**Kick-off: clean-room twin-rod cylinder**

Our customer supplies components to builders of assembly machines, who fit them into their own stations. It needs a double-acting pneumatic twin-rod cylinder that pushes, lifts and clamps in clean rooms. We plan for 1,000 a year. This is a middle-priced product: cost matters, but not ahead of cleanliness.

**Work**
- Stroke 100 mm, at up to 500 mm/s.
- Rated push 804 N at 0.5 MPa, the customer's force class, used to move process loads of 560 N.
- Air from 0.1 to 0.7 MPa through 6 mm tubes; body proof pressure 1.5 MPa; up to 60 °C.
- 3 kg of tooling carried overhung, centred on the tool face. At full stroke the face may sink 0.6 mm and turn 0.5° each way.
- The retracted position can be trimmed by at least 4 mm from outside.
- Both end positions are signalled to a 24 V controller. The customer wants to sell the same sensors for its other cylinders.

**Room**
- Retracted: at most 240 mm long, 125 mm wide with air fittings and 50 mm high with sensors, leads aside.
- Mass at most 2.7 kg.

**What it meets**
- Tooling: two M6 screws, 82 mm apart.
- Machine base: four M5 screws. Two stand 82 mm apart across the cylinder; two are on its centre line, 71 mm ahead of that pair and 64 mm behind it. Builders mount it on either broad face.
- A vacuum line with an M5 fitting. Grease mist and wear dust must not reach the room.

The machine's valve dumps the air at an emergency stop, and vertical loads get their own lock in the machine. Seals must be replaceable with hand tools in the builder's workshop.

Processes and suppliers are open.

---

## What the loads ask for

The rated push needs 804 / 0.5 = 1,608 mm² of piston. The 560 N process load is 70 % of that, which leaves the rest for friction and exhaust pressure. At 0.7 MPa the push is 1,126 N.

I estimate 1.1 kg of moving parts. With 3 kg of tooling, each stop absorbs ½ × 4.1 × 0.5² = 0.51 J, plus the work of the air behind the pistons. Overhung tooling sets the guiding, because play grows along the lever.

## Two pistons in a flat body

| Choice | Taken | Alternative | Why it loses |
|---|---|---|---|
| Piston area | two 32 mm bores | one driven rod, one passive | needs a 45.2 mm bore; an end thread and seal 3.5 mm larger leave 0.65 mm of wall in 50 mm |
| Rod bearing | lined plain bushes, 23 mm overall | ball bushing, 28 × 37 mm | 14 mm longer, and needs hardened rods |
| Second support | guide ring on the piston | rod guide alone | play alone lets the tool face sink about 0.6 mm |
| Keeping dirt in | wiper and suction | bellows on each rod | a bellows of 26 mm mean diameter pumps 33 cm³ of air every stroke |

The bores are 42 mm apart in a body of 178 × 96 × 40 mm. Both ports are on one side. A 6 mm passage runs from each port through one bore and the web into the other, so one pair of fittings feeds both pistons and no cross drilling needs a plug.

The thinnest wall under pressure is 1.4 mm, where the outer mounting holes pass the barrels. At proof pressure the hoop stress there is 1.5 × 16 / 1.4 = 17 MPa, a tenth of the 170 MPa at which 6063-T6 yields.

## Holding 3 kg at the end of the stroke

At full stroke the tool face is 150.5 mm ahead of the front bush edge, and the piston ring's rear edge is 46.1 mm behind it. On bare sizes the play across is:

- rod in bush: 0.04 mm
- guide in body: 0.06 mm
- ring in barrel: 0.12 mm

The face sinks 0.05 + 0.11 × 150.5 / 46.1 = 0.41 mm. Half the tooling and plate puts 17 N on each 16 mm rod, which bends it Fa²(a + L)/3EI = 0.04 mm. A 12 mm rod would bend three times as much.

The front bush carries 17 × 196.6 / 46.1 = 72 N, or 0.45 MPa on its projected area.

The plate joins the rods and keeps them from turning. One rod has a close 15 mm seat in it. The other seat is 15.5 mm, so that this rod settles to the bore pitch before its screw is tightened. With two close seats, a pitch error beyond their play would make the rods bind.

## Stopping without an air cushion

Polyurethane rings stop both pistons at each end. In front, a squeeze of 0.6 mm gives 2 × (0.51 + 1,126 × 0.0006) / 0.0006 = 4.0 kN, shared by two rings. In that stop each M6 piston screw holds back its rod with about 1.4 kN, or 70 MPa.

An M6 bolt between the rods trims the retracted position by up to 5 mm. Set for the full 100 mm, its pad lands together with the rear rings. Set shorter, it works alone: with a 0.8 mm squeeze it takes 2 × (0.51 + 845 × 0.0008) / 0.0008 = 3 kN. That is 9 MPa in the pad and 180 MPa in the bolt's 4.6 mm neck.

## Keeping grease out of the room

A 10 mm cover carries a wiper on each rod. The space between rod seal and wiper is a chamber, and a slot joins the two chambers to one M5 suction port.

A nicked seal would leak, so each bore steps down over 30° cones that are wider than the seals they receive. The rods' spanner flats are on a neck thinner than the seal lips.

## Sensing through the wall

Each piston group carries a bonded ring magnet, and reed switches stand in a channel on the body. The underside has the same channel, for mounting either way up. The heads of the two centre-line base screws are sunk below the T-slot, so the switches slide over them.

The piston screws are stainless, because plain steel would draw flux from the magnet. The sensors are to serve other cylinders too, which justifies a mould for our own case. Whether they fit is open: we must ask the customer for those cylinders' slots and magnets.

Each switch has a three-core lead with a connector, supplied coiled with a mating half on a cut tail. No wire crosses the moving joint. The rear elbow carries a short stub of tube.

## Pieces at 1,000 a year

| Piece | Material | Process | What it asks of the shape |
|---|---|---|---|
| Body | 6063-T6 | extruded, sawn, machined, anodised | one constant section |
| Dust cover | 6061-T6 | milled, anodised | work from two faces and one edge |
| End plate | mild steel S235 | milled, nickel plated | rod seats and pad recess in one set-up |
| Rods | C45 | turned, ground, chromed, polished | a plain barrel |
| Guides, pistons, magnet holders | 6061-T6 | turned | fits cut in one chucking |
| Rear plugs | 6061-T6 | turned, drilled, anodised | pin holes in the outer face |
| Stop bolt | 11SMnPb30 | turned, hexagon milled, zinc plated | flange and thread on one axis |
| Stop pad, bumpers | TPU | moulded | snap fits, flat backs |
| Switch case | PBT-GF30 | moulded | draft, one open side |
| Switch board | FR4 | etched, soldered | fits under the case's ribs |
| Switch holder | 6061-T6 | extruded, sliced, tapped | constant section |

Seals, bushes, guide rings, magnets, circlips, screws, elbows and connectors are bought.

## Building it, and getting back in

1. Screw in the rear plugs with their bumpers.
2. Slide in the rod and piston groups from the front, then the guides and circlips.
3. Fit the cover with its wipers, then the stop bolt.
4. Put on the plate, run the stroke by hand and tighten it retracted.
5. Fit the elbows and switches.

For service, the plate, cover, circlips and guides come off the front, and the rods follow. That takes hexagon keys, circlip pliers and a 13 mm spanner on the rods' flats. The rear plugs come out only for their own O-rings and elastic rings, with a pin spanner. Bushes are changed with their guide.

## Check against the brief

| Target | Verdict |
|---|---|
| 100 mm stroke | met: retracted, the magnet holders stand 100 mm behind the front rings |
| 804 N at 0.5 MPa | met as a force class, before friction: 2 × 804 mm² × 0.5 MPa |
| 560 N load, 500 mm/s, running at 0.1 MPa | missed when lifting at full speed, unless absorbers catch the load; the rest to be tested, as friction and tube flow decide |
| Proof 1.5 MPa | met by calculation; to be tested without the elbows, which are rated 1 MPa |
| 60 °C | to be tested; the thickest guide ring has 0.045 mm of play cold |
| Sink 0.6 mm | to be tested; 0.45 mm by calculation, or 0.53 mm with the thinnest ring, and bush tolerance and wear can use up the rest; each 0.01 mm more of bush play adds 0.02 mm, so the bushes' bore limits must be worked in before release |
| Turn 0.5° | to be tested; play gives 0.05 / 21 = 0.14°, and I estimate 0.3° in all |
| Trim 4 mm | met: 5 mm |
| 240 × 125 × 50 mm | met: 217 × 112 × 45 mm |
| 2.7 kg | met by estimate, 2.4 kg; to be weighed |
| End signals | to be tested with the base screws in, as the rear reed stands partly over a steel head; by estimate the switches come on 2 to 5 mm before each end |
| Clean room | to be tested by particle count, with suction on; the stop pad strikes outside the suction chamber and must be shrouded if its dust shows |
| Tool, base, air and vacuum connections | met: M6 at 82 mm; holes for M5 screws at 82, 71 and 64 mm; 6 mm elbows; M5 port |
| Hand-tool service | to be tested; the wipers are pressed in against a front wall and must be prised out |
| 1,000 a year, middle price | processes suit the volume; not costed, so the pieces must be priced first |

Weak spots:

- The overhung load is small beside the push, 29 N against 804 N, but play along the lever leaves the sink little in hand.
- There is no air cushion, so the polyurethane takes every stop. It is reckoned for 4.1 kg, but a lifted load of 560 N is 57 kg and adds ½ × 57 × 0.5² = 7.1 J. The builder must catch such loads with shock absorbers before our rings or the stop pad touch; these have to be sized for each station and take up room there. Our instructions must say so, and give 0.51 J as the most moving energy that a stop may take without them. This miss stays open until the customer says whether it accepts absorbers; if not, stronger cushioning must be built in.
- The reeds close at 2 to 3 mT. One that needs the full 3 mT comes on only 2 mm before the end, and the steel head under the rear reed may cost it that margin. If it does, that base screw must be stainless, or the reed one that closes near 2 mT, still above the 1.8 mT of the magnet's side lobes.
- Set just clear of the rear base screw, the rear switch would come on 7 to 10 mm before the end, which is too early to signal it. It stands 5 mm further outward, so that it comes on 2 to 5 mm before the end; it thus covers that screw, so the builder has to slide it aside to mount the cylinder and reset it, as after trimming the retracted position.

design.py (build123d, millimetres) builds the pieces and their assembly, and ends with product, the parts list, where each made piece names the folder of its shop programs. Its other words: bodies: what moves as one, the first standing still; joins: how the copies of a body hold; joints: a tree, each at 0 in the pose drawn; after: joints that move first; holds_by: the pair that keeps a setting, or hand, or load; flexible: thin and springy; stops: copies that meet at the end of a range; cables: drawn only; order: each copy with the way it comes from, and how far; show: about six seconds of the product at work; stands: false if it is held, hung or bolted down; mounted: what a wall, door or bench holds; comes_out: pulls right out; part_of: the larger machine; yearly: how many are made in a year; spec: the ratings, loads, sizes and flows of such a product; drives: what moves each axis; tools: tool points with their payload. Part 1 of 2:

FILE: design.py
"""Clean-room twin-rod cylinder, 32 mm bores, 100 mm stroke, retracted, with two reed switches.

x runs along the bores toward the rear, from the front of the dust cover. Round pieces are built about their own z, which points rearward when fitted."""
import math

from build123d import *


# ---------------------------------------------------------------- main sizes
bore_d, bore_pitch, stroke, rod_d = 32, 42, 100, 16
body_l, body_w, body_h = 178, 96, 40
cover_t = 10
plate_t, plate_w, plate_h, plate_gap = 17, 94, 38, 12
axis_z = body_h / 2
bore_ys = (-bore_pitch / 2, bore_pitch / 2)
edge, lead_in = 0.3, 0.5  # broken edges; chamfers that guide a part in
drill_point, lead_angle = 118, 30  # the seals enter the body over cones of this angle

# ---------------------------------------------------------------- body
corner_r, profile_r = 0.6, 0.4
channel_top_w, channel_floor_w, channel_depth, channel_r = 26, 21, 4, 1
slot_mouth, slot_w, slot_lip, slot_depth = 6.4, 9.4, 1.4, 3.3
channel_z = body_h / 2 - channel_depth
mount_d, mount_bore_d, mount_bore_depth = 5.2, 9, 5.5  # for M5 socket screws, from either face
mount_x, mount_pitch = 89, 82
channel_mount_xs, channel_bore_depth = (18, 153), 8.5  # the screws' heads lie under the T-slot, so that the switches slide over them
mouth_d, mouth_depth = 35, 5  # wider than the guide's O-rings (34.6), which so pass the circlip groove untouched
guide_bore_d, guide_bore_depth = 34, 42  # the front passage opens in here, clear of the piston seal (33.1)
guide_lead, barrel_lead, plug_lead = 0.45, 0.9, 0.65  # a side: the cones open to 34.9, 33.8 and 36.8, each wider than its seal
clip_groove_d, clip_groove_w, clip_depth = 37, 1.6, 4  # DIN 472 for a 35 bore
plug_seal_bore_d, plug_seal_depth = 35.5, 4.2  # the plug's O-ring seals here
plug_thread, plug_pitch, plug_tap_depth, plug_l = 35, 1.5, 11.7, 14  # M35 x 1.5, the stock tap of this size
port_thread, port_pitch, port_drill = 9.728, 0.907, 8.8  # Rc1/8, which seals on its taper and the fitting's sealant; drawn and tapped parallel
port_xs, port_tap_depth, port_drill_depth = (38, 160.5), 7.5, 8.9
passage_d = 6  # from each port through the far bore and the web into the near bore
passage_depth = body_w / 2 + bore_pitch / 2 - bore_d / 2 + 1
cover_screw_grid, cover_tap_depth, cover_drill_depth = (84, 28), 8, 10.5  # four M4

# ---------------------------------------------------------------- dust cover
spigot_d, spigot_l = mouth_d - 0.1, 2
wiper_d, wiper_w, wiper_wall, rod_hole_d = 22, 3, 1.5, 16.5
cover_screw, cover_screw_l, cover_screw_hole = 4, 12, 4.5
cover_screw_bore_d, cover_screw_bore_depth = 8, 4.5
suction_thread, suction_x, suction_tap_depth, suction_drill_depth = 5, 6, 6, 8  # M5 vacuum port
suction_d, suction_depth = 3, 18
stop_boss_d, stop_boss_l = 9.5, 2  # a 10 mm spanner passes over it; it leaves the stop bolt 6.5 of thread at its longest setting
link_w, link_span, link_z, link_depth = 4, 30, 7, 2  # joins the two suction chambers

# ---------------------------------------------------------------- end plate
plate_chamfer = 0.5
seat_ds, seat_depth = (15, 15.5), 3  # the near rod is located, the far one settles to the bores
rod_screw, rod_screw_l, rod_screw_hole = 8, 20, 9
rod_screw_bore_d, rod_screw_bore_depth = 14, 8.5
tool_thread, tool_pitch = 6, 82  # two M6 for the work
tool_spot_d, tool_spot_depth = 18, 1.5
pad_room_d, pad_room_depth = 24, 4.5  # takes the stop pad, with room for it to bulge

# ---------------------------------------------------------------- rod guide
# Play across, on bare sizes: rod in bush 0.04, guide in bore 0.06, wear ring in barrel 0.12; chrome and anodising take up part of each.
guide_d, guide_seat_l = guide_bore_d - 0.06, 30.5  # with its bushes pressed in, it still slides into the anodised seat
guide_collar_d, guide_collar_l = mouth_d - 0.2, 1  # its cone stops on the bore's, 0.1 deeper than the circlip needs to spring in
guide_l, guide_neck_d = 33, 29
cord, ring_groove_w, ring_gap = 1.5, 2, 1.2  # O-rings: 20 % squeeze
guide_ring_zs = (3, 25)
rod_seal_d, rod_seal_w, rod_seal_z, rod_seal_groove_w = 22, 4, 2, 4.5
bush_d, bush_l, bush_zs = 18, 10, (7.5, 20.5)
bumper_d, bumper_bore, bumper_t, bumper_seat_depth = 26, 19, 3, 2
undercut_d, undercut_w, snap_play = 27, 1.3, 0.2  # the bumper's bead snaps 0.4 under the lip of its seat
bumper_vent_w, bumper_vent_depth = 2, 0.6
clip_t, clip_b, clip_lug, clip_eye_d, clip_opening = 1.5, 3.4, 5.4, 2.5, 8  # DIN 472 35 x 1.5

# ---------------------------------------------------------------- piston group
holder_d, holder_l, magnet_d, magnet_bore, magnet_t = 31, 8, 30, 22, 6
boss_d, boss_l = magnet_bore - 0.3, magnet_t + 0.2  # the magnet is trapped, not squeezed
piston_d, piston_l, piston_neck_d, piston_neck_z = 31.4, 17, 28, 13
piston_seal_root, piston_seal_z, piston_seal_groove_w = 24, 2, 3.5
wear_root, wear_z, wear_groove_w = 28.93, 7.5, 4.2  # the thickest ring runs free in the anodised barrel, warm and bolted down
wear_d, wear_w, wear_split = wear_root + 2.95, 4, 1.5  # as it sits; its wall, 1.5 -0.05, sets the play
pilot_d, pilot_l, piston_bore_depth = 12, 16, 8.5
piston_screw, piston_screw_l, piston_screw_hole, piston_sink_d = 6, 20, 6.6, 13.44  # ISO 10642 in A2, which draws no flux from the magnet
rod_ground_d, pilot_play = rod_d - 0.04, 0.02  # 15.98 (f7) once chromed and polished
rod_neck_d, rod_neck_l = seat_ds[0] - 0.04, 11.5  # thinner than the lips of rod seal and wiper (15.4), which pass the flats untouched
seal_lead = (0.5, 1.4)  # 20 degrees, from the neck up to the rod and at the pilot's tip
flats_af, flats_z, flats_w = 13, 4, 7  # on the neck, to hold a rod while its screws are turned
rod_front_tap, rod_front_drill, rod_rear_tap, rod_rear_drill = 17, 21, 14, 17  # depths

# ---------------------------------------------------------------- rear plug
plug_head_d, plug_head_l = plug_seal_bore_d - 0.1, 1.4
plug_face_d, plug_rim_l = 36, 0.3  # the head flares out to this rim, which covers the inner part of the bore's cone
plug_cord, plug_groove_w, plug_root_d = 2, 2.65, 32.3  # its O-ring: 36.3 outside, 20 % squeeze
plug_nose_d, plug_nose_l = 33.1, 4.6  # the nose is jammed on the barrel's end at 20 N m, which locks the thread
pin_d, pin_pitch, pin_depth, pin_lean = 3, 24, 4, 23  # for a pin spanner

# ---------------------------------------------------------------- stop: unscrewed by up to 5, it shortens the stroke
# Set for the full 100, the pad and both rear bumpers land together. Set shorter, the pad works alone: 4.1 kg at 500 mm/s and the air's pull of 845 N
# strike it with 3 kN, which is 9 MPa and a fifth of its thickness, as in the front bumpers, and 180 MPa in the bolt's neck. At rest it bears 2.6 MPa.
stop_thread, stop_l, stop_af, stop_relief_d, stop_relief_w = 6, 16, 10, 4.6, 1.6
stop_flange_t, stop_hex_l = 3, 3  # the flange backs the whole pad
stop_travel, nut_t = 15, 3  # until the bolt is out of its nut; only the first 5 are the rated setting
stud_d, stud_l, bead_d, bead_l = 6, 1.6, 7, 1  # the pad snaps 0.4 under this bead
pad_d, pad_t, pad_bore, pad_lip = 22, 4, 8, 1.5  # urethane, 90 Shore A

# ---------------------------------------------------------------- switches
case_l, case_w, case_h, case_wall, case_r, draft = 25, 7, 9, 0.9, 0.6, 1
lug_x, lug_l, lug_reach, lug_h, lug_wall = 10.5, 11, 9.8, 7, 1.2
tongue_t, tongue_w, tongue_h = 0.8, slot_mouth - 0.3, 1.5  # one under each end wall runs in the T-slot and keeps the switch square
switch_screw, switch_screw_l, switch_screw_y, switch_screw_hole = 2.5, 6, -6.2, 2.9  # tightened to 0.2 N m
switch_xs = (41.5, 163.5)  # outer ends of the front and the rear switch; the rear one covers a base screw
# The magnets stop 6.8 short of the front reed and 5.8 short of the rear one. With the steel rods through them they give 1.8 mT in their side lobes;
# the reeds close at 2 to 3. Set here, a switch comes on 2 to 5 before its end of the stroke; 15 further inward, it would come on 17 to 20 before it.
reed_x, reed_h, reed_size = 4.7, 1.7, (6, 3.6, 1.8)  # from the outer end; its height, and its room with the solder
lead_d, lead_hole_d, lead_z, collar_d, collar_l = 2.8, 3.1, 6, 4.6, 2  # the hole leaves room for glue
lamp_x, lens_d, lens_l = 13, 2, 2.5
resistor_x, chip_size = 14.7, (1, 2.5, 0.9)  # room for lamp and resistor, both 0603
sheath_x, core_d, lead_run = 21.5, 0.6, 15  # the sheath ends 2.5 deep in the resin; the lead runs straight for 15 beyond the collar
wire_pads = [(16.8, 0, "black plastic"), (18.8, 1, "brown plastic"), (18.8, -1, "blue plastic")]  # output, plus and 0 V
board_l, board_w, board_t, board_z, board_corner = 22.6, 4.6, 0.8, 3.7, 0.5
pour_x, pour_d = 10, 1.8  # the resin runs in through this hole in the board, and the air out round its edge
room_r, rib_t, rib_reach, rib_pitch = 0.4, 0.8, 0.8, 18
notch_h, pocket_h = 3.1, 5  # room for the holder, under a roof of 2
clamp_l, clamp_t, clamp_play, clamp_draw = 8, 1.6, 0.3, 0.4  # switch holder, and how far its screw can draw it up
clamp_arm_t, clamp_heel = 2.6, 1.5

# ---------------------------------------------------------------- air fittings
elbow_af, elbow_stem_l, elbow_hex_l, elbow_d, elbow_z, elbow_arm_l = 10, 6, 4, 10.5, 10.5, 19
tube_d, tube_bore, tube_stop, tube_l = 6, 4, 5, 32
elbow_rises = (0, 21)

# ---------------------------------------------------------------- connectors, leads and ties
shell_w, shell_l, shell_r = 11, 15, 0.8
nose_w, nose_l, nose_grip, wire_hole_depth = 8, 6, 0.06, 6
boot_wall, boot_start, boot_taper_l, boot_neck_d, boot_neck_l = 0.7, 7.5, 7, 5, 2
boot_square, long_boot_square = 17, 24  # where each begins to narrow
sleeve_d, sleeve_l, tail_d = 7.4, 28, 3.4
marker_d, marker_l = 4.8, 7
tag_d, tag_l, tag_z, tag_reach, tag_lean = 11, 4.5, 35, 6.5, 45  # an oval marker on the sleeve; it lies on the body
lead_tag_d, lead_tag_z, lead_tag_reach, lead_tag_lean, lead_tag_grip = 8, -33, 5, 50, 0.08  # a smaller one on the rear lead
tie_w, tie_t, tie_head, tie_tail_l = 2.4, 0.9, 4.4, 6
near_dip = 15
near_z = body_h + (tag_z + tag_l) * math.sin(math.radians(near_dip)) + (tag_d / 2 + tag_reach * math.cos(math.radians(tag_lean))) * math.cos(math.radians(near_dip))
connector_poses = [((107, -9.5, near_z), -58, near_dip, 38), ((71, 14, 56.5), -50, 13, 56)]  # middle, heading, dip, roll
coil_centre, coil_up, turn_step = (104, 16, 53), (0.1, -0.3, 1), 3.1
coil_stations = [(99, 1, 49.5, 1), (111.5, 0, 48.5, 1.3), (121, 10, 51.5, 1.5), (118, 24, 57, 1), (105, 33, 58.5, 1.5), (90, 30.5, 55.5, 1.7), (87, 23, 52, 1.2), (91, 10, 50, 1)]  # x, y, z, how loosely the turns lie
front_lead_in, front_lead_out = [(92, 0, 40), (103, 1, 38), (112, 4, 39.5), (116.5, 9.5, 46)], [(112, 35, 57.5), (103, 41, 61.5), (90.5, 45, 64), (71.5, 57, 61.5), (62.5, 61, 58.5), (50, 57.5, 56), (46, 45, 63.5)]
rear_lead_in, rear_lead_out = [(114, 0, 43), (105, 4, 42), (98, 12, 43), (93, 18, 47.5)], [(81, 23, 51), (76.5, 35.5, 50), (73, 41, 56.5), (72.5, 39.5, 64.5), (75, 32, 69.5)]
long_tail_bends, short_tail_bends = [(142, -71, 42), (145, -80, 40)], [(97, -11.5, 47), (106, -20, 43.5), (112, -34, 42.3), (116, -50, 41.8)]
coil_tie_loop, connector_tie_loop, connector_tie_drop, connector_tie_zs = (11.5, 7), (18, 9.5), (0, -13.5), (-9, -14.5)
boot_tie_turn = 20

# ---------------------------------------------------------------- places along x
rear_x = cover_t + body_l
plate_x = -plate_gap - plate_t
rod_x = -plate_gap - seat_depth
guide_x = cover_t + clip_depth
bumper_x = guide_x + guide_l - bumper_seat_depth
holder_x = bumper_x + bumper_t + stroke
piston_x = holder_x + holder_l
rod_shoulder = holder_x - rod_x
rod_l = rod_shoulder + pilot_l
plug_x = rear_x - plug_l
stop_x = -plate_gap - pad_room_depth + pad_t

coarse = {2.5: 0.45, 4: 0.7, 5: 0.8, 6: 1, 8: 1.25}
tap_drill = {2.5: 2.05, 4: 3.3, 5: 4.2, 6: 5, 8: 6.8}
UP = (Align.CENTER, Align.CENTER, Align.MIN)
DOWN = (Align.CENTER, Align.CENTER, Align.MAX)


def point_l(d):
    """Length of a drill's point."""
    return d / 2 / math.tan(math.radians(drill_point / 2))


def cone_l(rise):
    """Length of a lead-in that opens so much a side."""
    return rise / math.tan(math.radians(lead_angle))


def half_section(points):
    """A turned outline of (radius, z), ready to revolve about z."""
    with BuildSketch(Plane.XZ) as section:
        Polygon(*points, align=None)
    return section.sketch


def drilled(d, depth, thread=0, thread_depth=0):
    """What a drill, and a tap after it, take away below z = 0."""
    mouth = [(thread / 2, 0), (thread / 2, -thread_depth), (d / 2, -thread_depth)] if thread else [(d / 2, 0)]
    with BuildPart(mode=Mode.PRIVATE) as hole:
        revolve(half_section([(0, 0), *mouth, (d / 2, -depth), (0, -depth - point_l(d))]), Axis.Z)
    return hole.part


def facing(x, y, z, way):
    """A face at that point which looks that way."""
    return Plane((x, y, z), z_dir=way)


def groove(r, root_r, z, w):
    """Four corners of a turned groove."""
    return [(r, z), (root_r, z), (root_r, z + w), (r, z + w)]


# ================================================================ made pieces
def t_slot(level):
    """A T-slot's corners as (across, height, radius), sunk into a face at that height."""
    half = [(slot_mouth / 2, level), (slot_mouth / 2, level - slot_lip), (slot_w / 2, level - slot_lip), (slot_w / 2, level - slot_depth)]
    return [(u, v, profile_r) for u, v in half] + [(-u, v, profile_r) for u, v in reversed(half)]


def body_outline():
    """The extrusion's corners as (y, z, radius): a channel with a T-slot above and below, and a T-slot in the near side."""
    top = [(body_w / 2, body_h / 2, corner_r), (channel_top_w / 2, body_h / 2, profile_r), (channel_floor_w / 2, channel_z, channel_r), *t_slot(channel_z),
           (-channel_floor_w / 2, channel_z, channel_r), (-channel_top_w / 2, body_h / 2, profile_r), (-body_w / 2, body_h / 2, corner_r)]
    return top + [(-v, u, r) for u, v, r in t_slot(body_w / 2)] + [(-y, -z, r) for y, z, r in top]


def rounded_section(corners):
    """A section across x through corners (y, z, radius)."""
    with BuildSketch(Plane.YZ) as section:
        Polygon(*[c[:2] for c in corners], align=None)
        for radius in sorted({c[2] for c in corners}):
            fillet([v for v in section.vertices() if any(math.dist((v.X, v.Y), c[:2]) < 1e-6 for c in corners if c[2] == radius)], radius)
    return section.sketch


def bore_outline():
    """One bore from front to rear: mouth with the circlip groove, guide seat, barrel, plug thread and plug seal."""
    mouth_r, guide_r, bore_r, core_r, seal_r = mouth_d / 2, guide_bore_d / 2, bore_d / 2, (plug_thread - plug_pitch) / 2, plug_seal_bore_d / 2
    return [(0, 0), (mouth_r + edge, 0), (mouth_r, edge), *groove(mouth_r, clip_groove_d / 2, clip_depth - clip_groove_w, clip_groove_w),
            (mouth_r, mouth_depth), (guide_r + guide_lead, mouth_depth), (guide_r, mouth_depth + cone_l(guide_lead)),
            (guide_r, guide_bore_depth), (bore_r + barrel_lead, guide_bore_depth), (bore_r, guide_bore_depth + cone_l(barrel_lead)),
            (bore_r, body_l - plug_l), (core_r, body_l - plug_l), (core_r, body_l - plug_tap_depth), (plug_thread / 2, body_l - plug_tap_depth),
            (plug_thread / 2, body_l - plug_seal_depth), (seal_r, body_l - plug_seal_depth), (seal_r, body_l - cone_l(plug_lead)), (seal_r + plug_lead, body_l), (0, body_l)]


cover_screw_spots = [(y * cover_screw_grid[0] / 2, z * cover_screw_grid[1] / 2) for y, z in ((-1, -1), (1, -1), (1, 1), (-1, 1))]


def make_body():
    with BuildPart() as bore:
        revolve(half_section(bore_outline()), Axis.Z)
    with BuildPart() as body:
        extrude(rounded_section(body_outline()), body_l, dir=(1, 0, 0))
        with Locations(*[facing(0, y, 0, (1, 0, 0)) for y in bore_ys]):
            add(bore.part, mode=Mode.SUBTRACT)
        for side in (1, -1):
            with Locations(*[facing(mount_x, y, side * body_h / 2, (0, 0, side)) for y in (-mount_pitch / 2, mount_pitch / 2)]):
                CounterBoreHole(mount_d / 2, mount_bore_d / 2, mount_bore_depth, body_h / 2)
            with Locations(*[facing(x, 0, side * channel_z, (0, 0, side)) for x in channel_mount_xs]):
                CounterBoreHole(mount_d / 2, mount_bore_d / 2, channel_bore_depth, channel_z)
        with Locations(*[facing(x, body_w / 2, 0, (0, 1, 0)) for x in port_xs]):
            add(drilled(port_drill, port_drill_depth, port_thread, port_tap_depth), mode=Mode.SUBTRACT)
            Cylinder(passage_d / 2, passage_depth, align=DOWN, mode=Mode.SUBTRACT)
        with Locations(*[facing(0, y, z, (-1, 0, 0)) for y, z in cover_screw_spots]):
            add(drilled(tap_drill[cover_screw], cover_drill_depth, cover_screw, cover_tap_depth), mode=Mode.SUBTRACT)
    return body.part


def make_dust_cover():
    with BuildPart() as cover:
        with BuildSketch(Plane.YZ):
            RectangleRounded(body_w, body_h, corner_r)
        extrude(amount=cover_t)
        chamfer(cover.faces().sort_by(Axis.X)[0].edges(), edge)
        with Locations(*[facing(cover_t, y, 0, (1, 0, 0)) for y in bore_ys]):
            Cylinder(spigot_d / 2, spigot_l, align=UP)
        with Locations(*[facing(cover_t + spigot_l, y, 0, (1, 0, 0)) for y in bore_ys]):
            CounterBoreHole(rod_hole_d / 2, wiper_d / 2, cover_t + spigot_l - wiper_wall)
        chamfer(cover.edges().group_by(Axis.X)[-1], lead_in)
        with BuildSketch(Plane.YZ.offset(cover_t - link_depth)):
            with Locations((0, link_z)):
                SlotCenterToCenter(link_span, link_w)
        extrude(amount=link_depth + spigot_l, mode=Mode.SUBTRACT)
        with Locations(*[facing(0, y, z, (-1, 0, 0)) for y, z in cover_screw_spots]):
            CounterBoreHole(cover_screw_hole / 2, cover_screw_bore_d / 2, cover_screw_bore_depth)
        with Locations(facing(0, 0, 0, (-1, 0, 0))):
            Cylinder(stop_boss_d / 2, stop_boss_l, align=UP)
            Hole(stop_thread / 2)
        with Locations(facing(suction_x, body_w / 2, 0, (0, 1, 0))):
            add(drilled(tap_drill[suction_thread], suction_drill_depth, suction_thread, suction_tap_depth), mode=Mode.SUBTRACT)
            Cylinder(suction_d / 2, suction_depth, align=DOWN, mode=Mode.SUBTRACT)
    return cover.part


def make_end_plate():
    with BuildPart() as plate:
        with BuildSketch(Plane.YZ):
            RectangleRounded(plate_w, plate_h, corner_r)
        extrude(amount=plate_t)
        chamfer(plate.faces().filter_by(Axis.X).edges(), plate_chamfer)
        with Locations(*[facing(0, y, 0, (-1, 0, 0)) for y in bore_ys]):
            CounterBoreHole(rod_screw_hole / 2, rod_screw_bore_d / 2, rod_screw_bore_depth)
        for y, seat_d in zip(bore_ys, seat_ds):
            with Locations(facing(plate_t, y, 0, (1, 0, 0))):
                Hole(seat_d / 2, seat_depth)
        with Locations(facing(plate_t, 0, 0, (1, 0, 0))):
            Hole(pad_room_d / 2, pad_room_depth)
        chamfer([mouth for wire in plate.faces().sort_by(Axis.X)[-1].inner_wires() for mouth in wire.edges()], edge)
        with Locations(*[facing(plate_t, y, 0, (1, 0, 0)) for y in (-tool_pitch / 2, tool_pitch / 2)]):
            CounterBoreHole(tool_thread / 2, tool_spot_d / 2, tool_spot_depth)
    return plate.part


def make_rod():
    rod_r, neck_r, pilot_r = rod_ground_d / 2, rod_neck_d / 2, (pilot_d - pilot_play) / 2
    with BuildPart() as rod:
        revolve(half_section([(0, 0), (neck_r - edge, 0), (neck_r, edge), (neck_r, rod_neck_l), (rod_r, rod_neck_l + seal_lead[1]), (rod_r, rod_shoulder), (pilot_r, rod_shoulder),
                              (pilot_r, rod_l - seal_lead[1]), (pilot_r - seal_lead[0], rod_l), (0, rod_l)]), Axis.Z)
        with Locations((0, 0, flats_z)), PolarLocations(flats_af / 2, 2):
            Box(rod_d, rod_d, flats_w, align=(Align.MIN, Align.CENTER, Align.MIN), mode=Mode.SUBTRACT)
        with Locations(facing(0, 0, 0, (0, 0, -1))):
            add(drilled(tap_drill[rod_screw], rod_front_drill, rod_screw, rod_front_tap), mode=Mode.SUBTRACT)
        with Locations((0, 0, rod_l)):
            add(drilled(tap_drill[piston_screw], rod_rear_drill, piston_screw, rod_rear_tap), mode=Mode.SUBTRACT)
    return rod.part


def bumper_seat():
    """The wall of a bumper's seat as (radius, depth), from its floor to its mouth."""
    lip = bumper_seat_depth - undercut_w
    return [(undercut_d / 2, bumper_seat_depth), (undercut_d / 2, lip), (bumper_d / 2, lip), (bumper_d / 2, edge), (bumper_d / 2 + edge, 0)]


def make_rod_guide():
    r, collar_r, root_r, hole_r, floor = guide_d / 2, guide_collar_d / 2, guide_bore_d / 2 - ring_gap, rod_hole_d / 2, guide_l - bumper_seat_depth
    outside = [(collar_r - edge, 0), (collar_r, edge), (collar_r, guide_collar_l), (r, guide_collar_l + cone_l(collar_r - r)),
               *[p for z in guide_ring_zs for p in groove(r, root_r, z, ring_groove_w)], (r, guide_seat_l - lead_in), (r - lead_in, guide_seat_l),
               (guide_neck_d / 2, guide_seat_l), (guide_neck_d / 2, guide_l - edge), (guide_neck_d / 2 - edge, guide_l)]
    inside = [(hole_r, 0), *groove(hole_r, rod_seal_d / 2, rod_seal_z, rod_seal_groove_w), (hole_r, bush_zs[0]), (bush_d / 2, bush_zs[0]), (bush_d / 2, floor - lead_in),
              (bush_d / 2 + lead_in, floor), *[(r, guide_l - depth) for r, depth in bumper_seat()]]
    with BuildPart() as guide:
        revolve(half_section(outside + inside[::-1]), Axis.Z)
    return guide.part


def make_magnet_holder():
    with BuildPart() as holder:
        Cylinder(holder_d / 2, holder_l - boss_l, align=UP)
        Cylinder(boss_d / 2, holder_l, align=UP)
        Hole(pilot_d / 2)
        chamfer(holder.edges().group_by(Axis.Z)[-1], edge)
        chamfer(holder.edges().group_by(Axis.Z)[0], lead_in)
    return holder.part


def make_piston():
    r, ring_r, sink_l = piston_d / 2, pilot_d / 2 + ring_gap, (piston_sink_d - piston_screw_hole) / 2
    outside = [(r - edge, 0), (r, edge), *groove(r, piston_seal_root / 2, piston_seal_z, piston_seal_groove_w), *groove(r, wear_root / 2, wear_z, wear_groove_w),
               (r, piston_neck_z - edge), (r - edge, piston_neck_z), (piston_neck_d / 2, piston_neck_z), (piston_neck_d / 2, piston_l - edge), (piston_neck_d / 2 - edge, piston_l)]
    inside = [(ring_r + edge, 0), (ring_r, edge), (ring_r, ring_groove_w), (pilot_d / 2, ring_groove_w), (pilot_d / 2, piston_bore_depth),
              (piston_screw_hole / 2, piston_bore_depth), (piston_screw_hole / 2, piston_l - sink_l), (piston_sink_d / 2, piston_l)]
    with BuildPart() as piston:
        revolve(half_section(outside + inside[::-1]), Axis.Z)
    return piston.part


def make_rear_plug():
    nose_r, root_r, thread_r, head_r, head_z = plug_nose_d / 2, plug_root_d / 2, plug_thread / 2, plug_head_d / 2, plug_l - plug_head_l
    face_r, rim_z = plug_face_d / 2, plug_l - plug_rim_l
    with BuildPart() as plug:
        revolve(half_section([(0, bumper_seat_depth), *bumper_seat(), (nose_r, 0),
                              (nose_r, plug_nose_l), (thread_r, plug_nose_l + thread_r - nose_r), (thread_r, head_z - plug_groove_w), (root_r, head_z - plug_groove_w),
                              (root_r, head_z), (head_r, head_z), (head_r, rim_z - cone_l(face_r - head_r)), (face_r, rim_z), (face_r, plug_l), (0, plug_l)]), Axis.Z)
        with Locations((0, 0, plug_l)), PolarLocations(pin_pitch / 2, 2):
            add(drilled(pin_d, pin_depth), mode=Mode.SUBTRACT)
    return plug.part


def make_stop_bolt():
    r, tip, head_l = stop_thread / 2, (stop_thread - stop_relief_d) / 2, stop_flange_t + stop_hex_l
    end, top = head_l + stop_l, -stud_l - bead_l
    with BuildPart() as bolt:
        revolve(half_section([(0, top), (bead_d / 2 - lead_in, top), (bead_d / 2, top + lead_in), *groove(bead_d / 2, stud_d / 2, -stud_l, stud_l)[:3],
                              (pad_d / 2, 0), (pad_d / 2, stop_flange_t), (r, stop_flange_t), *groove(r, stop_relief_d / 2, head_l, stop_relief_w),
                              (r, end - tip), (r - tip, end), (0, end)]), Axis.Z)
        with BuildSketch(Plane.XY.offset(stop_flange_t)):
            RegularPolygon(stop_af / 2, 6, major_radius=False)
        extrude(amount=stop_hex_l)
    return bolt.part


def make_stop_pad():
    with BuildPart() as pad:
        Cylinder(pad_d / 2, pad_t, align=UP)
        with Locations((0, 0, pad_t)):
            CounterBoreHole((stud_d + snap_play) / 2, pad_bore / 2, pad_t - pad_lip)
        fillet(pad.edges().group_by(Axis.Z)[-1], edge)
    return pad.part


def make_bumper():
    with BuildPart() as bumper:
        Cylinder((bumper_d - snap_play) / 2, bumper_t, align=UP)
        Cylinder((undercut_d - snap_play) / 2, undercut_w - snap_play, align=UP)
        Hole(bumper_bore / 2)
        with Locations((0, 0, bumper_t)), PolarLocations(bumper_bore / 2, 4):  # let the air in under a piston at rest
            Box(bumper_d / 2, bumper_vent_w, bumper_vent_depth, align=DOWN, mode=Mode.SUBTRACT)
    return bumper.part


def make_case_outside():
    """The switch case before it is hollowed: x from its outer end, z from the channel's floor."""
    with BuildPart() as case:
        with BuildSketch():
            with Locations((case_l / 2, 0)):
                RectangleRounded(case_l, case_w, case_r + edge)
        extrude(amount=case_h, taper=draft)
        fillet(case.edges().group_by(Axis.Z)[-1], case_r)
        with BuildSketch():
            with Locations((lug_x, -lug_reach / 2)):
                RectangleRounded(lug_l, lug_reach, case_r + edge)
        extrude(amount=lug_h, taper=draft)
        with BuildSketch(Plane.XY.reverse()):
            with Locations((case_wall / 2, 0), (case_l - case_wall / 2, 0)):
                RectangleRounded(tongue_t, tongue_w, edge)
        extrude(amount=tongue_h, taper=draft)
    return case.part


def make_case_room():
    """The hollows that open downward: board room, holder pocket, screw hole and lamp window."""
    room_l, room_w, pocket_l = case_l - 2 * case_wall, case_w - 2 * case_wall, lug_l - 2 * lug_wall
    pocket_w = lug_reach - case_wall - case_w / 2
    with BuildPart() as room:
        with BuildSketch():
            with Locations((case_l / 2, 0)):
                RectangleRounded(room_l, room_w, room_r)
        extrude(amount=case_h - case_wall, taper=draft)
        fillet(room.edges().group_by(Axis.Z)[-1], room_r / 2)
        with BuildSketch(Plane.XY.offset(board_z + board_t)):  # four ribs for the board to stop on
            with Locations((case_l / 2, 0)), GridLocations(rib_pitch, room_w, 2, 2):
                Rectangle(rib_t, 2 * rib_reach)
        extrude(amount=case_h - board_z, taper=-draft / 2, mode=Mode.SUBTRACT)
        with BuildSketch():
            with Locations((lug_x, -case_w / 2 - pocket_w / 2)):
                RectangleRounded(pocket_l, pocket_w, room_r)
        extrude(amount=pocket_h, taper=draft)
        with BuildSketch():
            with Locations((lug_x, -case_w / 2)):
                Rectangle(pocket_l, case_w / 2)
        extrude(amount=notch_h, taper=draft)
        with Locations((lug_x, switch_screw_y)):
            Cylinder(switch_screw_hole / 2, lug_h, align=UP)
        with Locations((lamp_x, 0)):
            Cylinder(lens_d / 2, case_h, align=UP)
    return room.part


def make_switch_case():
    with BuildPart() as case:
        add(make_case_outside())
        with Locations(facing(case_l + collar_l, 0, lead_z, (1, 0, 0))):  # the lead is sealed into this collar
            Cylinder(collar_d / 2, collar_l + case_wall, align=DOWN)
            Hole(lead_hole_d / 2, collar_l + 2 * case_wall)
        add(make_case_room(), mode=Mode.SUBTRACT)
    return case.part


def make_switch_board():
    with BuildPart() as board:
        Box(board_l, board_w, board_t, align=UP)
        chamfer(board.edges().filter_by(Axis.Z), board_corner)
        with Locations((pour_x - case_l / 2, 0)):
            Hole(pour_d / 2)
    return board.part


def holder_outline():
    """The switch holder's corners as (y, z, radius): a foot in the slot, a neck, an arm, and a boss beside the switch.
    Drawn up by the screw, it stands square, with its toe under the near lip and its heel on the slot's floor."""
    foot, neck, boss = slot_w / 2 - clamp_play, -slot_mouth / 2 + clamp_play, -case_w / 2 - clamp_play
    far, top, back, arm = -lug_reach + case_wall + clamp_play, pocket_h - clamp_draw, case_w / 2 - case_wall - clamp_play, notch_h - clamp_play
    corners = [(-foot, -slot_lip - clamp_t), (foot - clamp_heel, -slot_depth), (foot, -slot_depth), (foot, clamp_t - slot_depth), (back, clamp_t - slot_depth), (back, arm),
               (boss, arm), (boss, top), (far, top), (far, arm - clamp_arm_t), (neck, arm - clamp_arm_t), (neck, -slot_lip), (-foot, -slot_lip)]
    return [(y, z, profile_r) for y, z in corners]


def make_switch_holder():
    with BuildPart() as holder:
        extrude(rounded_section(holder_outline()), clamp_l / 2, both=True)
        with Locations((0, switch_screw_y, pocket_h)):
            Hole(switch_screw / 2, pocket_h)
    return holder.part


# ================================================================ bought pieces
def make_ring(outer_d, inner_d, length):
    with BuildPart() as ring:
        Cylinder(outer_d / 2, length, align=UP)
        Hole(inner_d / 2)
    return ring.part


def make_o_ring(inner_d, cord):
    with BuildPart() as ring:
        Torus((inner_d + cord) / 2, cord / 2)
    return ring.part


def make_wear_ring():
    with BuildPart() as ring:
        with BuildSketch():
            Circle(wear_d / 2)
            Circle(wear_root / 2, mode=Mode.SUBTRACT)
            with Locations((-wear_d / 2, 0)):
                Rectangle(wear_d / 2, wear_split, mode=Mode.SUBTRACT)
        extrude(amount=wear_w)
    return ring.part


def make_piston_seal():
    inner_r, outer_r, width = piston_seal_root / 2 - 0.2, bore_d / 2 + 0.4, 2.8  # as sold, before it is squeezed
    with BuildPart() as seal:
        with BuildSketch(Plane.XZ):
            with Locations(((inner_r + outer_r) / 2, 0)):
                SlotOverall(outer_r - inner_r, width)
        revolve(axis=Axis.Z)
    return seal.part


def make_rod_seal():
    """A U-cup whose lips face the pressure."""
    rod_r, seat_r, spread, lip, heel = rod_d / 2, rod_seal_d / 2, 0.3, 1, 2
    with BuildPart() as seal:
        revolve(half_section([(rod_r + 0.1, 0), (seat_r - 0.1, 0), (seat_r + spread, rod_seal_w - lip / 2), (seat_r + spread - lip, rod_seal_w), ((rod_r + seat_r) / 2, heel),
                              (rod_r - spread + lip, rod_seal_w), (rod_r - spread, rod_seal_w - lip / 2)]), Axis.Z)
    return seal.part


def make_wiper():
    rod_r, seat_r, spread, lip = rod_d / 2, wiper_d / 2 + 0.1, 0.3, 1
    with BuildPart() as wiper:
        revolve(half_section([(rod_r - spread, 0), (seat_r, 0), (seat_r, wiper_w), (rod_r + lip / 2, wiper_w), (rod_r - spread, lip / 2)]), Axis.Z)
    return wiper.part


def make_circlip():
    r, offset = clip_groove_d / 2, 0.7
    with BuildPart() as clip:
        with BuildSketch():
            Circle(r)
            with Locations((offset, 0)):
                Circle(r - clip_b + offset, mode=Mode.SUBTRACT)
            with Locations((r - clip_lug / 2 - 1.5, clip_opening / 2 + clip_lug / 2), (r - clip_lug / 2 - 1.5, -clip_opening / 2 - clip_lug / 2)):
                Circle(clip_lug / 2)
                Circle(clip_eye_d / 2, mode=Mode.SUBTRACT)
            with Locations((r, 0)):
                Rectangle(r, clip_opening, mode=Mode.SUBTRACT)
        extrude(amount=clip_t)
    return clip.part


def key_socket(af, z, depth):
    """What a hexagon key's socket takes out of a head whose top is at z."""
    with BuildPart(mode=Mode.PRIVATE) as socket:
        with BuildSketch(Plane.XY.offset(z)):
            RegularPolygon(af / 2, 6, major_radius=False)
        extrude(amount=-depth)
    return socket.part


def make_cap_screw(d, length, head_d, key):
    """ISO 4762."""
    with BuildPart() as screw:
        Cylinder(head_d / 2, d, align=UP)
        Cylinder(d / 2, length, align=DOWN)
        chamfer(screw.edges().group_by(Axis.Z)[-1] + screw.edges().group_by(Axis.Z)[0], d / 10)
        add(key_socket(key, d, 0.55 * d), mode=Mode.SUBTRACT)
    return screw.part


def make_piston_screw():
    """ISO 10642 M6."""
    r, head_r = piston_screw / 2, piston_sink_d / 2
    with BuildPart() as screw:
        revolve(half_section([(0, 0), (head_r, 0), (r, r - head_r), (r, lead_in - piston_screw_l), (r - lead_in, -piston_screw_l), (0, -piston_screw_l)]), Axis.Z)
        add(key_socket(4, 0, 2.6), mode=Mode.SUBTRACT)
    return screw.part


def make_switch_screw():
    """ISO 7045 M2.5."""
    head_d, head_h, recess = 5, 2.1, (2.7, 0.6, 1.2)
    with BuildPart() as screw:
        Cylinder(head_d / 2, head_h, align=UP)
        fillet(screw.edges().group_by(Axis.Z)[-1], head_h / 2)
        Cylinder(switch_screw / 2, switch_screw_l, align=DOWN)
        with Locations((0, 0, head_h)), PolarLocations(0, 2, angular_range=180):
            Box(*recess, align=DOWN, mode=Mode.SUBTRACT)
    return screw.part


def make_lock_nut():
    """ISO 4035 M6."""
    with BuildPart() as nut:
        with BuildSketch():
            RegularPolygon(stop_af / 2, 6, major_radius=False)
            Circle(stop_thread / 2, mode=Mode.SUBTRACT)
        extrude(amount=nut_t)
    return nut.part


def make_elbow():
    with BuildPart() as elbow:
        Cylinder(port_thread / 2, elbow_stem_l, align=DOWN)
        with BuildSketch():
            RegularPolygon(elbow_af / 2, 6, major_radius=False)
        extrude(amount=elbow_hex_l)
        with Locations((0, 0, elbow_hex_l)):
            Cylinder(elbow_d / 2 - edge, elbow_z + elbow_d / 2 + edge - elbow_hex_l, align=UP)
        fillet(elbow.edges().group_by(Axis.Z)[-1], 2)
        with Locations(facing(0, 0, elbow_z, (1, 0, 0))):
            Cylinder(elbow_d / 2 - 1.5, elbow_arm_l, align=UP)
        with Locations(facing(tube_stop + 1, 0, elbow_z, (1, 0, 0))):
            Cylinder(elbow_d / 2, elbow_arm_l - tube_stop - 4, align=UP)
        with Locations(facing(elbow_arm_l, 0, elbow_z, (1, 0, 0))):
            Cylinder(elbow_d / 2, 1.5, align=DOWN)  # release ring
            Cylinder(tube_d / 2, elbow_arm_l - tube_stop, align=DOWN, mode=Mode.SUBTRACT)
            Cylinder(tube_bore / 2, elbow_arm_l, align=DOWN, mode=Mode.SUBTRACT)
        with Locations((0, 0, -elbow_stem_l)):
            Cylinder(tube_bore / 2 + lead_in, elbow_stem_l + elbow_z + tube_bore / 2 + lead_in, align=UP, mode=Mode.SUBTRACT)
    return elbow.part


def make_potting():
    """Poured into the upturned case up to the holder's notch: it buries the board, its parts, the cores and the end of the sheath."""
    with BuildPart() as potting:
        with Locations((case_l / 2, 0, notch_h)):
            Box(case_l, case_w - 2 * case_wall, case_h - case_wall - notch_h, align=UP)
        add(make_case_room(), mode=Mode.INTERSECT)
        with Locations((case_l / 2, 0, board_z)):
            add(make_switch_board(), mode=Mode.SUBTRACT)
        for x, size in ((reed_x, reed_size), (lamp_x, chip_size), (resistor_x, chip_size)):
            with Locations((x, 0, board_z + board_t)):
                Box(*size, align=UP, mode=Mode.SUBTRACT)
        with Locations((lamp_x, 0, case_h)):
            Hole(lens_d / 2, lens_l)
        with Locations(facing(case_l, 0, lead_z, (1, 0, 0))):
            Hole(lead_d / 2, case_l - sheath_x)
    return potting.part


def make_shell(nose):
    """Half a connector, mating face on z = 0 and wire entry at the top: the plug has a nose, the socket a hollow for it."""
    with BuildPart() as shell:
        with BuildSketch():
            RectangleRounded(shell_w, shell_w, shell_r)
        extrude(amount=shell_l)
        with BuildSketch():
            key = Rectangle(nose_w, nose_w + nose_grip * nose)
            chamfer(key.vertices().group_by(Axis.X)[-1], 1.5)  # it mates one way only
        extrude(amount=-nose_l if nose else nose_l + edge, mode=Mode.ADD if nose else Mode.SUBTRACT)
        with Locations((0, 0, shell_l)):
            Hole((lead_d if nose else tail_d) / 2, wire_hole_depth)
    return shell.part


def make_boot(square):
    """Shrunk over a connector's back and down to its cable."""
    with BuildPart() as boot:
        for wall, mode in ((boot_wall, Mode.ADD), (0, Mode.SUBTRACT)):
            neck_d = boot_neck_d - 2 * (boot_wall - wall)
            for z, width, radius in ((boot_start, shell_w + 2 * wall, shell_r + wall), (square, shell_w + 2 * wall, shell_r + wall),
                                     (square + boot_taper_l, neck_d, 0.48 * neck_d), (square + boot_taper_l + boot_neck_l, neck_d, 0.48 * neck_d)):
                with BuildSketch(Plane.XY.offset(z)):
                    RectangleRounded(width, width, radius)
            loft(ruled=True, mode=mode)
    return boot.part


def make_tag(d, reach, bore):
    with BuildPart() as tag:
        with BuildSketch():
            SlotCenterPoint((0, -reach / 2), (0, 0), d)
            Circle(bore / 2, mode=Mode.SUBTRACT)
        extrude(amount=tag_l)
    return tag.part


def make_tie(loop, head_at):
    """A cable tie drawn tight round that outline, with its head and cut tail on top."""
    with BuildPart() as tie:
        with BuildSketch():
            add(loop)
            offset(amount=tie_t)
            with Locations(head_at):
                Rectangle(tie_head, tie_head - tie_t, align=(Align.CENTER, Align.MIN))
                Rectangle(tie_t, tie_head + tie_tail_l, align=(Align.CENTER, Align.MIN))
            add(loop, mode=Mode.SUBTRACT)
        extrude(amount=tie_w / 2, both=True)
        with Locations((head_at[0], head_at[1] + tie_t + 0.1)):
            Box(tie_head, tie_head - tie_t, tie_head - tie_t, align=(Align.CENTER, Align.MIN, Align.CENTER))
    return tie.part


def make_coil_tie():
    with BuildSketch() as loop:
        SlotOverall(*coil_tie_loop)
    return make_tie(loop.sketch, (-coil_tie_loop[0] / 3, coil_tie_loop[1] / 2 - lead_in))


def make_boot_tie():
    with BuildSketch() as loop:
        RectangleRounded(boot_neck_d, boot_neck_d, 0.48 * boot_neck_d)
    return make_tie(loop.sketch, (0, boot_neck_d / 2))


def make_connector_tie():
    """Round a boot and the turns of the coil under it."""
    width, roll = shell_w + 2 * boot_wall, connector_poses[0][3]
    with BuildSketch() as loop:
        RectangleRounded(width, width, shell_r + boot_wall, rotation=roll)
        with Locations(connector_tie_drop):
            SlotOverall(*connector_tie_loop)
        make_hull()
    top = loop.sketch.vertices().sort_by(Axis.Y)[-1]
    return make_tie(loop.sketch, (top.X, top.Y - edge))


# ================================================================ the leads
def aimed(at, way):
    """A place whose z points that way and whose x is level."""
    return Plane(at, x_dir=Vector(0, 0, 1).cross(Vector(way)), z_dir=way).location


def heading_way(heading, dip):
    return Vector(math.cos(math.radians(heading)), math.sin(math.radians(heading)), -math.tan(math.radians(dip))).normalized()


connector_axes = [aimed(at, heading_way(heading, dip)) for at, heading, dip, roll in connector_poses]
connectors = [axis * Rot(0, 0, pose[3]) for axis, pose in zip(connector_axes, connector_poses)]
switches = [Location((x, 0, axis_z + channel_z), (0, 0, turn)) for x, turn in zip(switch_xs, (0, 180))]
boot_end, long_boot_end = (square + boot_taper_l + boot_neck_l for square in (boot_square, long_boot_square))
wire_end = shell_l - wire_hole_depth


def on(place, x, y, z):
    return tuple((place * Pos(x, y, z)).position)


def coiled(first, way, count, layer):
    """Points of a lead that spirals outward through the coil's stations, in the lower (-1) or the upper (1) layer."""
    points, up = [], Vector(coil_up).normalized()
    for k in range(count):
        *at, loose = coil_stations[(first + way * k) % len(coil_stations)]
        out = up.cross((Vector(at) - Vector(coil_centre)).cross(up)).normalized()
        points.append(tuple(Vector(at) + (out * (k - count / 2) / len(coil_stations) + up * layer / 2) * turn_step * loose))
    return points


def from_switch(n):
    """The straight with which a lead leaves its switch."""
    return [on(switches[n], x, 0, lead_z) for x in (sheath_x, case_l + collar_l + lead_run)]


def into(n, side, reach):
    """The straight with which a cable enters a connector."""
    return [on(connector_axes[n], 0, 0, side * z) for z in (reach, wire_end)]


def make_cable(d, start, bends, end=None):
    """A cable that leaves one straight, curves through those points, and ends in another straight or is cut off."""
    with BuildPart() as cable:
        with BuildLine() as path:
            first = Line(*start)
            last = Line(*end) if end else None
            Spline(start[1], *bends, *(end or [])[:1], tangents=[first % 1, last % 0 if end else (Vector(bends[-1]) - Vector(bends[-2])).normalized()], tangent_scalars=(1, 1))
        with BuildSketch(Plane(start[0], z_dir=first % 0)):
            Circle(d / 2)
        sweep(path=path.wire())
    return cable.part


def make_front_lead():
    return make_cable(lead_d, from_switch(0), [*front_lead_in, *coiled(3, 1, 17, -1), *front_lead_out], into(1, -1, boot_end + marker_l + 1))


def make_rear_lead():
    return make_cable(lead_d, from_switch(1), [*rear_lead_in, *coiled(5, -1, 23, 1), *rear_lead_out], into(0, -1, boot_end + marker_l + 1))


def make_long_tail():
    return make_cable(tail_d, into(0, 1, long_boot_end + sleeve_l - boot_neck_l)[::-1], long_tail_bends)


def make_short_tail():
    return make_cable(tail_d, into(1, 1, boot_end)[::-1], short_tail_bends)


def core(n, x, y, colour):
    """One wire from the stripped end of a lead down to its pad."""
    place, rise = switches[n], y * 0.6
    start, pad = on(place, sheath_x, rise, lead_z), on(place, x, y, board_z + board_t)
    return {"d": core_d, "finish": colour, "through": [["frame", start, list(-place.x_axis.direction)], ["frame", pad, [0, 0, -1]]]}


if __name__ == "__main__":
    def rearward(x, y, z=axis_z, turn=0):
        return Location((x, y, z), (0, 90, turn))

    def forward(x, y, z=axis_z):
        return Location((x, y, z), (0, -90, 0))

    body, dust_cover, end_plate = make_body(), make_dust_cover(), make_end_plate()
    rod, rod_guide, magnet_holder, piston, rear_plug = make_rod(), make_rod_guide(), make_magnet_holder(), make_piston(), make_rear_plug()
    bumper, wear_ring, piston_seal, rod_seal, wiper, circlip = make_bumper(), make_wear_ring(), make_piston_seal(), make_rod_seal(), make_wiper(), make_circlip()
    bush, magnet = make_ring(bush_d + 0.04, rod_d, bush_l), make_ring(magnet_d, magnet_bore, magnet_t)
    guide_ring, plug_ring, piston_ring = make_o_ring(31.5, cord), make_o_ring(32, plug_cord), make_o_ring(pilot_d, cord)
    rod_bolt, cover_bolt = make_cap_screw(rod_screw, rod_screw_l, 13, 6), make_cap_screw(cover_screw, cover_screw_l, 7, 3)
    piston_bolt, switch_bolt, elbow = make_piston_screw(), make_switch_screw(), make_elbow()
    case, board, switch_holder, potting, lens = make_switch_case(), make_switch_board(), make_switch_holder(), make_potting(), Cylinder(lens_d / 2, lens_l, align=DOWN)
    plug, socket, boot, marker, connector_tie = make_shell(True), make_shell(False), make_boot(boot_square), make_ring(marker_d, lead_d, marker_l), make_connector_tie()
    turned_back = Rot(180, 0, 0)
    coil_tie_place = aimed(coil_stations[3][:3], Vector(coil_stations[2][:3]) - Vector(coil_stations[4][:3]))
    elbows = [Location((cover_t + x, body_w / 2, axis_z), (-90, 0, 180 + rise)) for x, rise in zip(port_xs, elbow_rises)]

    assembly = Compound(children=[
        Location((cover_t, 0, axis_z)) * body,  # Body-1
        Location((0, 0, axis_z)) * dust_cover,  # Dust cover-1
        Location((plate_x, 0, axis_z)) * end_plate,  # End plate-1
        *[rearward(rod_x, y) * rod for y in bore_ys],  # Rod
        *[forward(plate_x + rod_screw_bore_depth, y) * rod_bolt for y in bore_ys],  # Rod screw
        *[rearward(holder_x, y) * magnet_holder for y in bore_ys],  # Magnet holder
        *[rearward(piston_x - magnet_t, y) * magnet for y in bore_ys],  # Magnet
        *[rearward(piston_x, y) * piston for y in bore_ys],  # Piston
        *[rearward(piston_x + ring_groove_w / 2, y) * piston_ring for y in bore_ys],  # Piston O-ring
        *[rearward(piston_x + piston_seal_z + piston_seal_groove_w / 2, y) * piston_seal for y in bore_ys],  # Piston seal
        *[rearward(piston_x + wear_z + (wear_groove_w - wear_w) / 2, y) * wear_ring for y in bore_ys],  # Wear ring
        *[rearward(piston_x + piston_l, y) * piston_bolt for y in bore_ys],  # Piston screw
        *[rearward(guide_x, y) * rod_guide for y in bore_ys],  # Rod guide
        *[rearward(guide_x + z, y) * bush for y in bore_ys for z in bush_zs],  # Bush
        *[rearward(guide_x + z + ring_groove_w / 2, y) * guide_ring for y in bore_ys for z in guide_ring_zs],  # Guide O-ring
        *[rearward(guide_x + rod_seal_z, y) * rod_seal for y in bore_ys],  # Rod seal
        *[rearward(guide_x - clip_t, y) * circlip for y in bore_ys],  # Circlip
        *[rearward(bumper_x, y) * bumper for y in bore_ys],  # Bumper
        *[forward(plug_x + bumper_seat_depth, y) * bumper for y in bore_ys],  # Bumper
        *[rearward(plug_x, y, turn=math.copysign(pin_lean, y)) * rear_plug for y in bore_ys],  # Rear plug
        *[rearward(rear_x - plug_head_l - plug_groove_w / 2, y) * plug_ring for y in bore_ys],  # Plug O-ring
        *[rearward(wiper_wall, y) * wiper for y in bore_ys],  # Wiper
        *[forward(cover_screw_bore_depth, y, axis_z + z) * cover_bolt for y, z in cover_screw_spots],  # Cover screw
        rearward(stop_x, 0) * make_stop_bolt(),  # Stop bolt-1
        forward(stop_x, 0) * make_stop_pad(),  # Stop pad-1
        forward(-stop_boss_l, 0) * make_lock_nut(),  # Lock nut-1
        *[place * elbow for place in elbows],  # Elbow
        elbows[1] * Location((tube_stop, 0, elbow_z), (0, 90, 0)) * make_ring(tube_d, tube_bore, tube_l),  # Air tube-1
        *[place * case for place in switches],  # Switch case
        *[place * Pos(case_l / 2, 0, board_z) * board for place in switches],  # Switch board
        *[place * potting for place in switches],  # Potting
        *[place * Pos(lamp_x, 0, case_h) * lens for place in switches],  # Lamp lens
        *[place * Pos(lug_x, 0, 0) * switch_holder for place in switches],  # Switch holder
        *[place * Pos(lug_x, switch_screw_y, lug_h) * switch_bolt for place in switches],  # Switch screw
        Location() * make_front_lead(),  # Front lead-1
        Location() * make_rear_lead(),  # Rear lead-1
        Location() * make_long_tail(),  # Long tail-1
        Location() * make_short_tail(),  # Short tail-1
        *[place * turned_back * plug for place in connectors],  # Connector plug
        *[place * socket for place in connectors],  # Connector socket
        *[place * turned_back * boot for place in connectors],  # Boot
        connectors[1] * boot,  # Boot-3
        connectors[0] * make_boot(long_boot_square),  # Long boot-1
        connector_axes[1] * turned_back * Pos(0, 0, boot_end + edge) * marker,  # Marker-1
        connector_axes[0] * Location((0, 0, lead_tag_z), (0, 0, lead_tag_lean)) * make_tag(lead_tag_d, lead_tag_reach, lead_d - lead_tag_grip),  # Lead marker-1
        connector_axes[0] * Pos(0, 0, long_boot_end - boot_neck_l + edge) * make_ring(sleeve_d, boot_neck_d + 0.04, sleeve_l),  # Sleeve-1
        connector_axes[0] * Location((0, 0, tag_z), (0, 0, tag_lean)) * make_tag(tag_d, tag_reach, sleeve_d),  # Oval marker-1
        *[connector_axes[0] * Pos(0, 0, z) * connector_tie for z in connector_tie_zs],  # Connector tie
        coil_tie_place * make_coil_tie(),  # Coil tie-1
        connectors[1] * Location((0, 0, boot_end - boot_neck_l + tie_w / 2), (0, 0, boot_tie_turn)) * make_boot_tie(),  # Boot tie-1
    ])


def copies(name, *numbers):
    return [f"{name}-{n}" for n in numbers]


def thread(male, d, start, end, pitch=None):
    return {"male": male, "d": d, "pitch": pitch or coarse[d], "from": start, "to": end}


def put(names, way, travel):
    return {"put": [names] if isinstance(names, str) else names, "from": way, "travel": travel}


FRONT, REAR, ABOVE, BELOW, FAR = [-1, 0, 0], [1, 0, 0], [0, 0, 1], [0, 0, -1], [0, 1, 0]
order = [{"put": ["Body-1"]}]
for n in (1, 2):
    order += [
        {"group": f"plug {n}", "steps": [{"put": [f"Rear plug-{n}"]}, put(f"Plug O-ring-{n}", REAR, 10), put(f"Bumper-{n + 2}", FRONT, 10)]},
        put(f"@plug {n}", REAR, 20),
        {"group": f"piston {n}", "steps": [
            {"put": [f"Piston-{n}"]}, put(f"Piston seal-{n}", FRONT, 10), put(f"Wear ring-{n}", REAR, 15), put(f"Piston O-ring-{n}", FRONT, 10)]},
        {"group": f"rod {n}", "steps": [
            {"put": [f"Rod-{n}"]}, put(f"Magnet holder-{n}", REAR, 25), put(f"Magnet-{n}", REAR, 20), put(f"@piston {n}", REAR, 15), put(f"Piston screw-{n}", REAR, 20)]},
        put(f"@rod {n}", FRONT, 175),
        {"group": f"guide {n}", "steps": [
            {"put": [f"Rod guide-{n}"]}, put(f"Bush-{2 * n - 1}", REAR, 35), put(f"Bush-{2 * n}", REAR, 20), put(f"Rod seal-{n}", FRONT, 10),
            put(f"Guide O-ring-{2 * n - 1}", FRONT, 10), put(f"Guide O-ring-{2 * n}", REAR, 15), put(f"Bumper-{n}", REAR, 10)]},
        put(f"@guide {n}", FRONT, 75),
        put(f"Circlip-{n}", FRONT, 35)]
order += [
    {"group": "cover", "steps": [{"put": ["Dust cover-1"]}, put(copies("Wiper", 1, 2), REAR, 15)]},
    put("@cover", FRONT, 35),
    put(copies("Cover screw", 1, 2, 3, 4), FRONT, 20),
    {"group": "stop", "steps": [{"put": ["Stop bolt-1"]}, put("Stop pad-1", FRONT, 10), put("Lock nut-1", REAR, 20)]},
    put("@stop", FRONT, 30),
    put("End plate-1", FRONT, 20),
    put(copies("Rod screw", 1, 2), FRONT, 30),
    put(copies("Elbow", 1, 2), FAR, 15),
    put("Air tube-1", [-math.cos(math.radians(elbow_rises[1])), 0, math.sin(math.radians(elbow_rises[1]))], 20)]
for n, lead in ((1, "Front lead-1"), (2, "Rear lead-1")):
    order += [
        {"group": f"switch {n}", "steps": [
            {"put": [f"Switch case-{n}"]}, put(f"Lamp lens-{n}", ABOVE, 10), {"put": [lead], "in_place": "threaded"}, put(f"Switch board-{n}", BELOW, 10), {"put": [f"Potting-{n}"], "in_place": "poured"}]},
        put(f"Switch holder-{n}", REAR, rear_x - switch_xs[n - 1] + case_l),
        put(f"@switch {n}", ABOVE, 15),
        put(f"Switch screw-{n}", ABOVE, 15)]
for n, marker_name, near_boot, tail in ((2, "Marker-1", "Boot-3", "Short tail-1"), (1, "Lead marker-1", "Long boot-1", "Long tail-1")):  # a tail is crimped to its socket before the boot is shrunk
    along = heading_way(*connector_poses[n - 1][1:3])
    order += [
        put(marker_name, list(along), 30), put(f"Boot-{n}", list(along), 20), put(f"Connector plug-{n}", list(along), 15),
        put(f"Connector socket-{n}", list(along), 10), put(near_boot, list(along), 10),
        *([put("Sleeve-1", list(along), 10), {**put("Oval marker-1", list(along), 30), "turn": {"at": connector_poses[0][0], "axis": list(along), "angle": 90}}] if n == 1 else []),
        {"put": [tail], "in_place": "threaded"}]
order += [{"put": [*copies("Connector tie", 1, 2), "Coil tie-1", "Boot tie-1"], "in_place": "tied"}]

product = {
    "name": "Clean-room twin-rod cylinder 32 x 100",
    "yearly": 1000,
    "pieces": {
        "Body": {"folder": "body", "material": "aluminium 6063-T6", "finish": "aluminium",
                 "threads": [thread(False, plug_thread, [body_l - plug_seal_depth, y, 0], [body_l - plug_tap_depth, y, 0], plug_pitch) for y in bore_ys]},
        "Dust cover": {"folder": "dust_cover", "material": "aluminium 6061-T6", "finish": "aluminium", "threads": [thread(False, stop_thread, [-stop_boss_l, 0, 0], [cover_t, 0, 0])]},
        "End plate": {"folder": "end_plate", "material": "mild steel S235", "finish": "steel"},
        "Rod": {"folder": "rod", "material": "steel C45", "finish": "chrome"},
        "Rod guide": {"folder": "rod_guide", "material": "aluminium 6061-T6", "finish": "aluminium"},
        "Magnet holder": {"folder": "magnet_holder", "material": "aluminium 6061-T6", "finish": "aluminium"},
        "Piston": {"folder": "piston", "material": "aluminium 6061-T6", "finish": "aluminium"},
        "Rear plug": {"folder": "rear_plug", "material": "aluminium 6061-T6", "finish": "aluminium",
                      "threads": [thread(True, plug_thread, [0, 0, plug_nose_l], [0, 0, plug_l - plug_head_l - plug_groove_w], plug_pitch)]},
        "Stop bolt": {"folder": "stop_bolt", "material": "free-cutting steel 11SMnPb30", "finish": "zinc steel",
                      "threads": [thread(True, stop_thread, [0, 0, stop_flange_t + stop_hex_l + stop_relief_w], [0, 0, stop_flange_t + stop_hex_l + stop_l])]},
        "Stop pad": {"folder": "stop_pad", "material": "TPU", "finish": "black plastic"},
        "Bumper": {"folder": "bumper", "material": "TPU", "finish": "#d8a830 plastic"},
        "Switch case": {"folder": "switch_case", "material": "PBT-GF30", "finish": "black plastic"},
        "Switch board": {"folder": "switch_board", "material": "FR4"},
        "Switch holder": {"folder": "switch_holder", "material": "aluminium 6061-T6", "finish": "aluminium"},
        "Bush": {"bought": "PTFE-lined wrapped bush 16 x 18 x 10", "material": "steel", "finish": "bronze", "grams": 3.8},
        "Wear ring": {"bought": "split piston guide ring 32 x 29 x 4 POM", "material": "acetal (POM)", "finish": "#e8e4d4 plastic", "grams": 0.8, "flexible": True},
        "Magnet": {"bought": "plastic-bonded NdFeB ring magnet 30 x 22 x 6, axial, 0.68 T", "material": "bonded NdFeB", "finish": "#38383a plastic", "grams": 11.7},  # both north forward
        "Piston seal": {"bought": "pneumatic piston seal 32 x 24 x 2.8 NBR", "material": "rubber NBR", "finish": "black rubber", "grams": 1.2},
        "Rod seal": {"bought": "U-cup rod lip seal 16 x 22 x 4 NBR", "material": "rubber NBR", "finish": "black rubber", "grams": 0.8},
        "Wiper": {"bought": "steel-cased press-in rod wiper lip seal 16 x 22 x 3 NBR", "material": "rubber NBR", "finish": "black rubber", "grams": 1.5},
        "Guide O-ring": {"bought": "ORING 31.5x1.5", "material": "rubber NBR"},
        "Plug O-ring": {"bought": "ORING 32x2", "material": "rubber NBR"},
        "Piston O-ring": {"bought": "ORING 12x1.5", "material": "rubber NBR"},
        "Circlip": {"bought": "internal circlip DIN 472 35 x 1.5", "material": "spring steel", "finish": "blackened steel", "grams": 3.5, "flexible": True},
        "Rod screw": {"bought": "ISO4762 M8x20"},
        "Cover screw": {"bought": "ISO4762 M4x12"},
        "Piston screw": {"bought": "ISO10642 M6x20", "material": "stainless steel 304", "finish": "stainless steel"},
        "Switch screw": {"bought": "ISO7045 M2.5x6"},
        "Lock nut": {"bought": "ISO4035 M6"},
        "Elbow": {"bought": "push-in swivel elbow R1/8 with sealant for 6 mm tube, 1 MPa", "material": "brass", "finish": "#c8c8c4 plastic", "grams": 9,
                  "threads": [thread(True, port_thread, [0, 0, 0], [0, 0, -elbow_stem_l], port_pitch)]},
        "Air tube": {"bought": "polyurethane air tube 6 x 4", "material": "TPU", "finish": "#807878 plastic", "grams": 0.6},
        "Potting": {"bought": "clear epoxy potting resin", "material": "epoxy", "finish": "clear", "grams": 0.5},
        "Lamp lens": {"bought": "light pipe 2 x 2.5", "material": "PC", "finish": "clear", "grams": 0.01},
        **{name: {"bought": "sensor cable 3 x 0.08 mm2, PUR sheath 2.8, 30 V 1 A", "material": "TPU", "finish": "black rubber", "grams": 5} for name in ("Front lead", "Rear lead")},
        **{name: {"bought": "control cable 3 x 0.14 mm2, PUR sheath 3.4, 30 V 2 A", "material": "TPU", "finish": "black rubber", "grams": 1.2} for name in ("Long tail", "Short tail")},
        "Connector plug": {"bought": "3-pole wire-to-wire connector plug 250 V 3 A", "material": "PA6", "finish": "#e6e2d0 plastic", "grams": 1.8},
